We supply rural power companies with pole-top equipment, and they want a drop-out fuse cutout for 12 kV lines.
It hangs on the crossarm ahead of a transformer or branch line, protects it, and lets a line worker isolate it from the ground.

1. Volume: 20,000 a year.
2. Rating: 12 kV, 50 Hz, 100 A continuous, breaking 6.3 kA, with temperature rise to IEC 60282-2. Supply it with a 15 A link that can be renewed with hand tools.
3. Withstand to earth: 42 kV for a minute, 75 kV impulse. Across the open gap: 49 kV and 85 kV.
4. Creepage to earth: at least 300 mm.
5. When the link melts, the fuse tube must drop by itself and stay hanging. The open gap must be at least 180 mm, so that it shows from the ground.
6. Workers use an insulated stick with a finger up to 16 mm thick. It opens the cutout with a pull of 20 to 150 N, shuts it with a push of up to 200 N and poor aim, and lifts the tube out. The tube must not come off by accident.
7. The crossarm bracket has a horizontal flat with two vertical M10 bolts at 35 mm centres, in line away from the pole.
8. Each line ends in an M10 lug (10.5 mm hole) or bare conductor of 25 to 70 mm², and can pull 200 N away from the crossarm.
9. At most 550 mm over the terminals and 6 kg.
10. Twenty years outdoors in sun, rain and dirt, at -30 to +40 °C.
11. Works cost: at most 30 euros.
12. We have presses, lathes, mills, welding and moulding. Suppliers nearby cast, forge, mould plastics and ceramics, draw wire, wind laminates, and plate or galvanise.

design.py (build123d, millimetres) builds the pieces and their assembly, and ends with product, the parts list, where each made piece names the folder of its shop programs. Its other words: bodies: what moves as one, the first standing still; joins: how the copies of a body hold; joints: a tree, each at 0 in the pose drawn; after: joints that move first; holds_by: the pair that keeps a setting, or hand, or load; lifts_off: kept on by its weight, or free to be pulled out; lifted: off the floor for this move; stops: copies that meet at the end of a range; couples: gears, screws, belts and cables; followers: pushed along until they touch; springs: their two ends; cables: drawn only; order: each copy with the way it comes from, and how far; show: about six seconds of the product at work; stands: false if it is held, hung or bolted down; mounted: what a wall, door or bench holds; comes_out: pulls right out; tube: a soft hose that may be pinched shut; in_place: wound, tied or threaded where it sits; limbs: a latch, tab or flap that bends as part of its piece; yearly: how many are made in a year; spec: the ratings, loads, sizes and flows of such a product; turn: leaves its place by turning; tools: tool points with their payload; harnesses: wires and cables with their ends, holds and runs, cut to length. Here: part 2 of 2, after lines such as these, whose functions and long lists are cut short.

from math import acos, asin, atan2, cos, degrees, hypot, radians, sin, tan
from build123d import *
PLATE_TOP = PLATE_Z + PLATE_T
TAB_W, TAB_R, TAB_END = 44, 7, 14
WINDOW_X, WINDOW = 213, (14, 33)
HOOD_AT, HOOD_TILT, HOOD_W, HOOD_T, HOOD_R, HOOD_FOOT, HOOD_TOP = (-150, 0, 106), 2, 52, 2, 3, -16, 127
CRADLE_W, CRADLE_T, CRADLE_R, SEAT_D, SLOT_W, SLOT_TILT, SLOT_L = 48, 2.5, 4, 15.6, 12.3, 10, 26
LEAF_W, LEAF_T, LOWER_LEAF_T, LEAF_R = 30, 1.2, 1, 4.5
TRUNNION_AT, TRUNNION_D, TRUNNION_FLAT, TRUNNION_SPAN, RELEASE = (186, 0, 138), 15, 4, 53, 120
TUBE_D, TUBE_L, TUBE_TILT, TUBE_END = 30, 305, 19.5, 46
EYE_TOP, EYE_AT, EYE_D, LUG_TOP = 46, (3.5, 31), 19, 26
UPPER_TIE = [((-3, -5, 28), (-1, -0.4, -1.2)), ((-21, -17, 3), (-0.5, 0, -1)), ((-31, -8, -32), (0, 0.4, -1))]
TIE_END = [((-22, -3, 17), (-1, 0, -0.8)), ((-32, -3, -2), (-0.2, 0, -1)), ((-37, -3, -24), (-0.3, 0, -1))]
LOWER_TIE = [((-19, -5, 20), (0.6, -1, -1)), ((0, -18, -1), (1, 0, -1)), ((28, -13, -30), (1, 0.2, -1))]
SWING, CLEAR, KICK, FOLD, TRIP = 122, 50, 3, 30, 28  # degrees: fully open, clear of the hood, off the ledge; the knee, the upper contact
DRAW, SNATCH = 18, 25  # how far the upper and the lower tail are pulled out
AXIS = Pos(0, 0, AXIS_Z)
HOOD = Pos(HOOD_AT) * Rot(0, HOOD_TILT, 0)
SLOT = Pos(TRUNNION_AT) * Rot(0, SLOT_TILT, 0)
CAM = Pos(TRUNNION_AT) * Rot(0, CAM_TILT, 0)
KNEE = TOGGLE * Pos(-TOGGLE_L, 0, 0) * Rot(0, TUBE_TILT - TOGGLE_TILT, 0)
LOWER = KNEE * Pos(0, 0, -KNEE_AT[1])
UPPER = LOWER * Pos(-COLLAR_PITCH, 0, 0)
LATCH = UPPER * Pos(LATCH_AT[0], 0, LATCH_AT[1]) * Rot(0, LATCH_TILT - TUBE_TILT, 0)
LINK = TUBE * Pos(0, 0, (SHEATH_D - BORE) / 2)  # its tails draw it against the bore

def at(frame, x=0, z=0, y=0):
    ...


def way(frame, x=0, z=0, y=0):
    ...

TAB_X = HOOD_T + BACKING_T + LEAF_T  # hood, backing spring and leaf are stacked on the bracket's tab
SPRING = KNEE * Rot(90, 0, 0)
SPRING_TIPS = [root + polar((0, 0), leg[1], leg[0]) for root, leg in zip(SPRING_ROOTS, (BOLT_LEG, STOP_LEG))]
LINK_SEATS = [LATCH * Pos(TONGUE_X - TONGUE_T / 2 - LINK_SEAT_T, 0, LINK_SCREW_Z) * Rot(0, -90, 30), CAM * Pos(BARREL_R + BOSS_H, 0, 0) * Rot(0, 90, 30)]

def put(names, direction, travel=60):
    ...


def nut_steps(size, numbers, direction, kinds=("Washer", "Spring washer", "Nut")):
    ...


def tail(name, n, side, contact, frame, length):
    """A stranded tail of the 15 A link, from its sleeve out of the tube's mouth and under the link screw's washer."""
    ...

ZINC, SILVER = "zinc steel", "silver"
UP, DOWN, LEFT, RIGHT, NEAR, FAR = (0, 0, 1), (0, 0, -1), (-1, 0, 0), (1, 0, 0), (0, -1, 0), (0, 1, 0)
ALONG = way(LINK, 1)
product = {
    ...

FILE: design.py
    "joins": [
        *[[fitting, "Core rod-1", "crimp"] for fitting in ("End fitting-1", "End fitting-2", "Centre sleeve-1")],
        *[[f"Housing-{n}", insert, "overmould"] for n in (1, 2) for insert in ("Core rod-1", f"End fitting-{n}", "Centre sleeve-1")],
        ["Mounting strap-1", "Band half-1", "weld"],  # MIG fillets on both sides
        *[[f"Stop block-{n}", "Cradle-1", "weld"] for n in (1, 2)],  # resistance welded over the whole face
        *[[f"{name}-{n}", piece, "stake"] for name, piece in (("Cradle rivet", "Cradle-1"), ("Leaf rivet", "Lower leaf-1")) for n in (1, 2)],
        ["Arc liner-1", "Fuse tube-1", "glue"], ["Upper collar-1", "Fuse tube-1", "clamp"], ["Lower collar-1", "Fuse tube-1", "clamp"],
        ["Latch pin-1", "Upper contact-1", "stake"], ["Pivot pin-1", "Lower contact-1", "stake"], ["Stop pin-1", "Lower contact-1", "stake"],
        ["Clinch nut-1", "Upper contact-1", "press"],
        *[["Link sleeve-1", wire, "crimp"] for wire in ("Fuse element-1", "Strain wire-1")],
        ["Link sheath-1", "Link sleeve-1", "glue"]],
    "joints": [
        # The strap is packed toward the tube; the band is slackened and turned half round for mounting
        {"name": "band turn", "type": "hinge", "on": "insulator", "moves": "band", "at": at(AXIS), "axis": RIGHT,
         "holds_by": ["Band half-1", "Centre sleeve-1"], "lifted": True},
        # Shut, the upper leaf's catch holds the carrier until 30 to 70 N pull at the eye; hanging on its stops it lifts out
        {"name": "swing", "type": "hinge", "on": "insulator", "moves": "toggle", "at": TRUNNION_AT, "axis": FAR, "range": [0, SWING],
         "holds_by": "hand"},
        {"name": "draw", "type": "slide", "on": "tube", "moves": "link top", "at": at(LINK), "axis": -ALONG, "range": [0, DRAW],
         "lifts_off": True},
        {"name": "melt", "type": "slide", "on": "link top", "moves": "link bottom", "at": at(LINK), "axis": ALONG, "range": [0, DRAW + SNATCH],
         "comes_out": True, "holds_by": "load"},
        # The link's pull holds the knee straight against its spring; freed, it folds during the swing to CLEAR
        {"name": "knee", "type": "hinge", "on": "toggle", "moves": "tube", "at": at(KNEE), "axis": NEAR, "range": [0, FOLD],
         "after": {"swing": CLEAR, "melt": SNATCH}},
        # Only the link's pull, about 35 N, presses the finger on the collar; freed, the nose kicks off the ledge as it turns
        {"name": "trip", "type": "hinge", "on": "tube", "moves": "latch", "at": at(LATCH), "axis": NEAR, "range": [0, TRIP],
         "after": {"melt": DRAW, "swing": KICK}, "holds_by": "load"}],
    "stops": [
        {"joint": "swing", "at": 0, "between": ["Upper contact-1", "Hood-1"]},
        {"joint": "swing", "at": SWING, "between": ["Lower contact-1", "Stop block-1"]},
        *[{"joint": "knee", "at": a, "between": ["Lower collar-1", "Stop pin-1"]} for a in (0, FOLD)],
        *[{"joint": "trip", "at": a, "between": ["Upper contact-1", "Upper collar-1"]} for a in (0, TRIP)]],
    "couples": [{"follows": "draw", "drive": "trip", "ratio": DRAW / TRIP, "cable": True}],
    # Both leaves are drawn as pressed; with the carrier open, the upper springs in by 6 and the lower by 3
    "limbs": [{"name": name, "of": piece, "box": [at(HOOD, -5, TAB_END + 3, -LEAF_W), at(HOOD, 40, HOOD_TOP + 10, LEAF_W)],
               "at": at(HOOD, TAB_X - LEAF_T / 2, TAB_END + 3), "axis": NEAR, "range": [0, 3]}
              for name, piece in (("catch", "Upper leaf-1"), ("backing", "Upper backing spring-1"))],
    "followers": [{"joint": "catch", "between": ["catch", "Upper contact-1"], "toward": -1},
                  {"joint": "backing", "between": ["backing", "catch"], "toward": -1}],
    "springs": [{"copy": "Toggle spring-1", "from": ["tube", (SPRING * Pos(SPRING_TIPS[0])).position], "to": ["toggle", (SPRING * Pos(SPRING_TIPS[1])).position]}],
    "order": [
        {"put": ["Core rod-1"]}, put("Centre sleeve-1", LEFT, 220), put("End fitting-1", LEFT), put("End fitting-2", RIGHT),
        {"put": ["Housing-1", "Housing-2"], "in_place": "poured"},  # injected in a hot mould
        {"group": "upper contact", "steps": [
            {"put": ["Upper bracket-1"]}, put("Upper leaf-1", (-1, 0, 1)), put("Upper backing spring-1", LEFT), put("Hood-1", way(HOOD, 0, 1), 150),
            put("Hood bolt-1", way(HOOD, -1)), *nut_steps("M10", [7], way(HOOD, 1)),
            put("Terminal bolt-1", DOWN), put("Conductor clamp-1", UP), *nut_steps("M10", [5], UP)]},
        {"group": "cradle", "steps": [{"put": ["Cradle-1"]}, put("Stop block-1, Stop block-2", RIGHT, 30)]},
        {"group": "hinge", "steps": [
            {"put": ["Lower plate-1"]}, put("@cradle", UP), put("Cradle rivet-1, Cradle rivet-2", DOWN), put("Lower backing spring-1", UP, 120),
            {**put("Lower leaf-1", (-1, 0, 1.7), 60), "turn": {"at": (WINDOW_X, 0, PLATE_TOP - 1), "axis": FAR, "angle": 60}},
            put("Leaf rivet-1, Leaf rivet-2", DOWN),
            put("Terminal bolt-2", UP), put("Conductor clamp-2", DOWN), *nut_steps("M10", [6], DOWN)]},
        put("@upper contact", (-1, 0, 1), 100), put("@hinge", UP, 100), put("Saddle-1, Saddle-2", DOWN),
        put("Clamp bolt-1, Clamp bolt-2, Clamp bolt-3, Clamp bolt-4", DOWN, 70), *nut_steps("M10", [1, 2, 3, 4], UP),
        {"group": "mount", "steps": [{"put": ["Band half-1"]}, put("Mounting strap-1", UP)]},
        put("@mount", UP), put("Band half-2", DOWN), put("Band bolt-1, Band bolt-2", DOWN), *nut_steps("M8", [1, 2], UP),
        {"group": "link", "steps": [{"put": ["Link sleeve-1"]}, put("Strain wire-1", ALONG), put("Fuse element-1", ALONG),
                                    put("Link sleeve-2", ALONG), put("Link sheath-1", ALONG, 90)]},
        {"group": "spring", "steps": [{"put": ["Collar spacer-2"]}, put("Toggle spring-1", NEAR, 20)]},
        {"group": "lever", "steps": [{"put": ["Upper contact-1"]}, put("Clinch nut-1", way(LATCH, 1), 20)]},
        {"group": "carrier", "steps": [  # the collars are tightened in a jig that sets their pitch and their plane
            {"put": ["Fuse tube-1"]}, put("Arc liner-1", ALONG, TUBE_L + 10), put("Upper collar-1", -ALONG), put("Lower collar-1", ALONG, 80),
            put("Collar spacer-1", -ALONG, 30), put("@spring", -ALONG), put("Collar bolt-1, Collar bolt-2", NEAR),
            *nut_steps("M8", [3, 4], FAR, ("Spring washer", "Nut")),
            put("@lever", way(LATCH, -1)), put("Ear spacer-1, Ear spacer-2", ALONG, 30), put("Lower contact-1", way(KNEE, 1, -1)),
            put("Latch pin-1, Pivot pin-1, Stop pin-1", FAR), put("@link", ALONG, 200), put("Link seat-1", way(LATCH, -1), 20),
            *[put(f"{name}-{n}", way(seat, 0, 1), 20) for n, seat in enumerate(LINK_SEATS, 1)
              for name in ("Link washer", "Spring washer M6", "Link screw")]]},
        {"put": ["@carrier"], "turn": {"at": TRUNNION_AT, "axis": FAR, "angle": RELEASE}, "path": [way(SLOT, -SLOT_L), (0, 0, 150)]}],
    "cables": [
        # Packing ties, taken off before use; they are drawn loose from the contacts that they hold
        *[{"d": 0.9, "finish": ZINC, "through": [["tube", at(frame, x, z, y), way(frame, dx, dz, dy)] for (x, y, z), (dx, dy, dz) in tie]}
          for frame, tie in ((UPPER, UPPER_TIE), (UPPER, TIE_END), (LOWER, LOWER_TIE))]],
    "harnesses": [tail("Upper tail", 1, -1, "Upper contact-1", LATCH, 155), tail("Lower tail", 2, 1, "Lower contact-1", CAM, 165)],
    "show": [{"move": {"band turn": 180}, "seconds": 1}, {"move": {"melt": DRAW, "trip": TRIP, "swing": KICK}, "seconds": 0.6},
             {"move": {"swing": CLEAR, "knee": FOLD, "melt": DRAW + SNATCH}, "seconds": 0.8},
             {"move": {"swing": SWING}, "seconds": 0.8},
             {"move": {"trip": 0, "knee": 0, "melt": 0}, "seconds": 1.2},
             {"move": {"swing": 8}, "seconds": 1.3}, {"move": {"swing": 0}, "seconds": 0.6}],
    "stands": False, "mounted": ["Mounting strap-1"],
    # Amps and watts are those of base and carrier; the link is chosen for the transformer
    "spec": {"volts": 12000, "amps": 100, "hz": 50, "ka": 6.3, "bil_kv": 75, "watts_lost": 15, "cooling": "AN", "grams": 5000, "size": [480, None, None],
             "loads": [{"on": "Upper collar-1", "newtons": 200, "way": way(UPPER, 0, -1), "at": at(UPPER, EYE_AT[0], EYE_AT[1] - EYE_D / 2)},  # the stick
                       *[{"on": f"Terminal bolt-{n}", "newtons": 200, "way": UP} for n in (1, 2)]],  # the line's pull
             "mates": [["Terminal bolt-1", "stud M10"], ["Terminal bolt-2", "stud M10"], ["Mounting strap-1", "holes 35"]],
             "swap": {"pull": way(SLOT, -1), "grip": "Upper collar-1", "release": "swing", "live": False, "tools": True}},
}
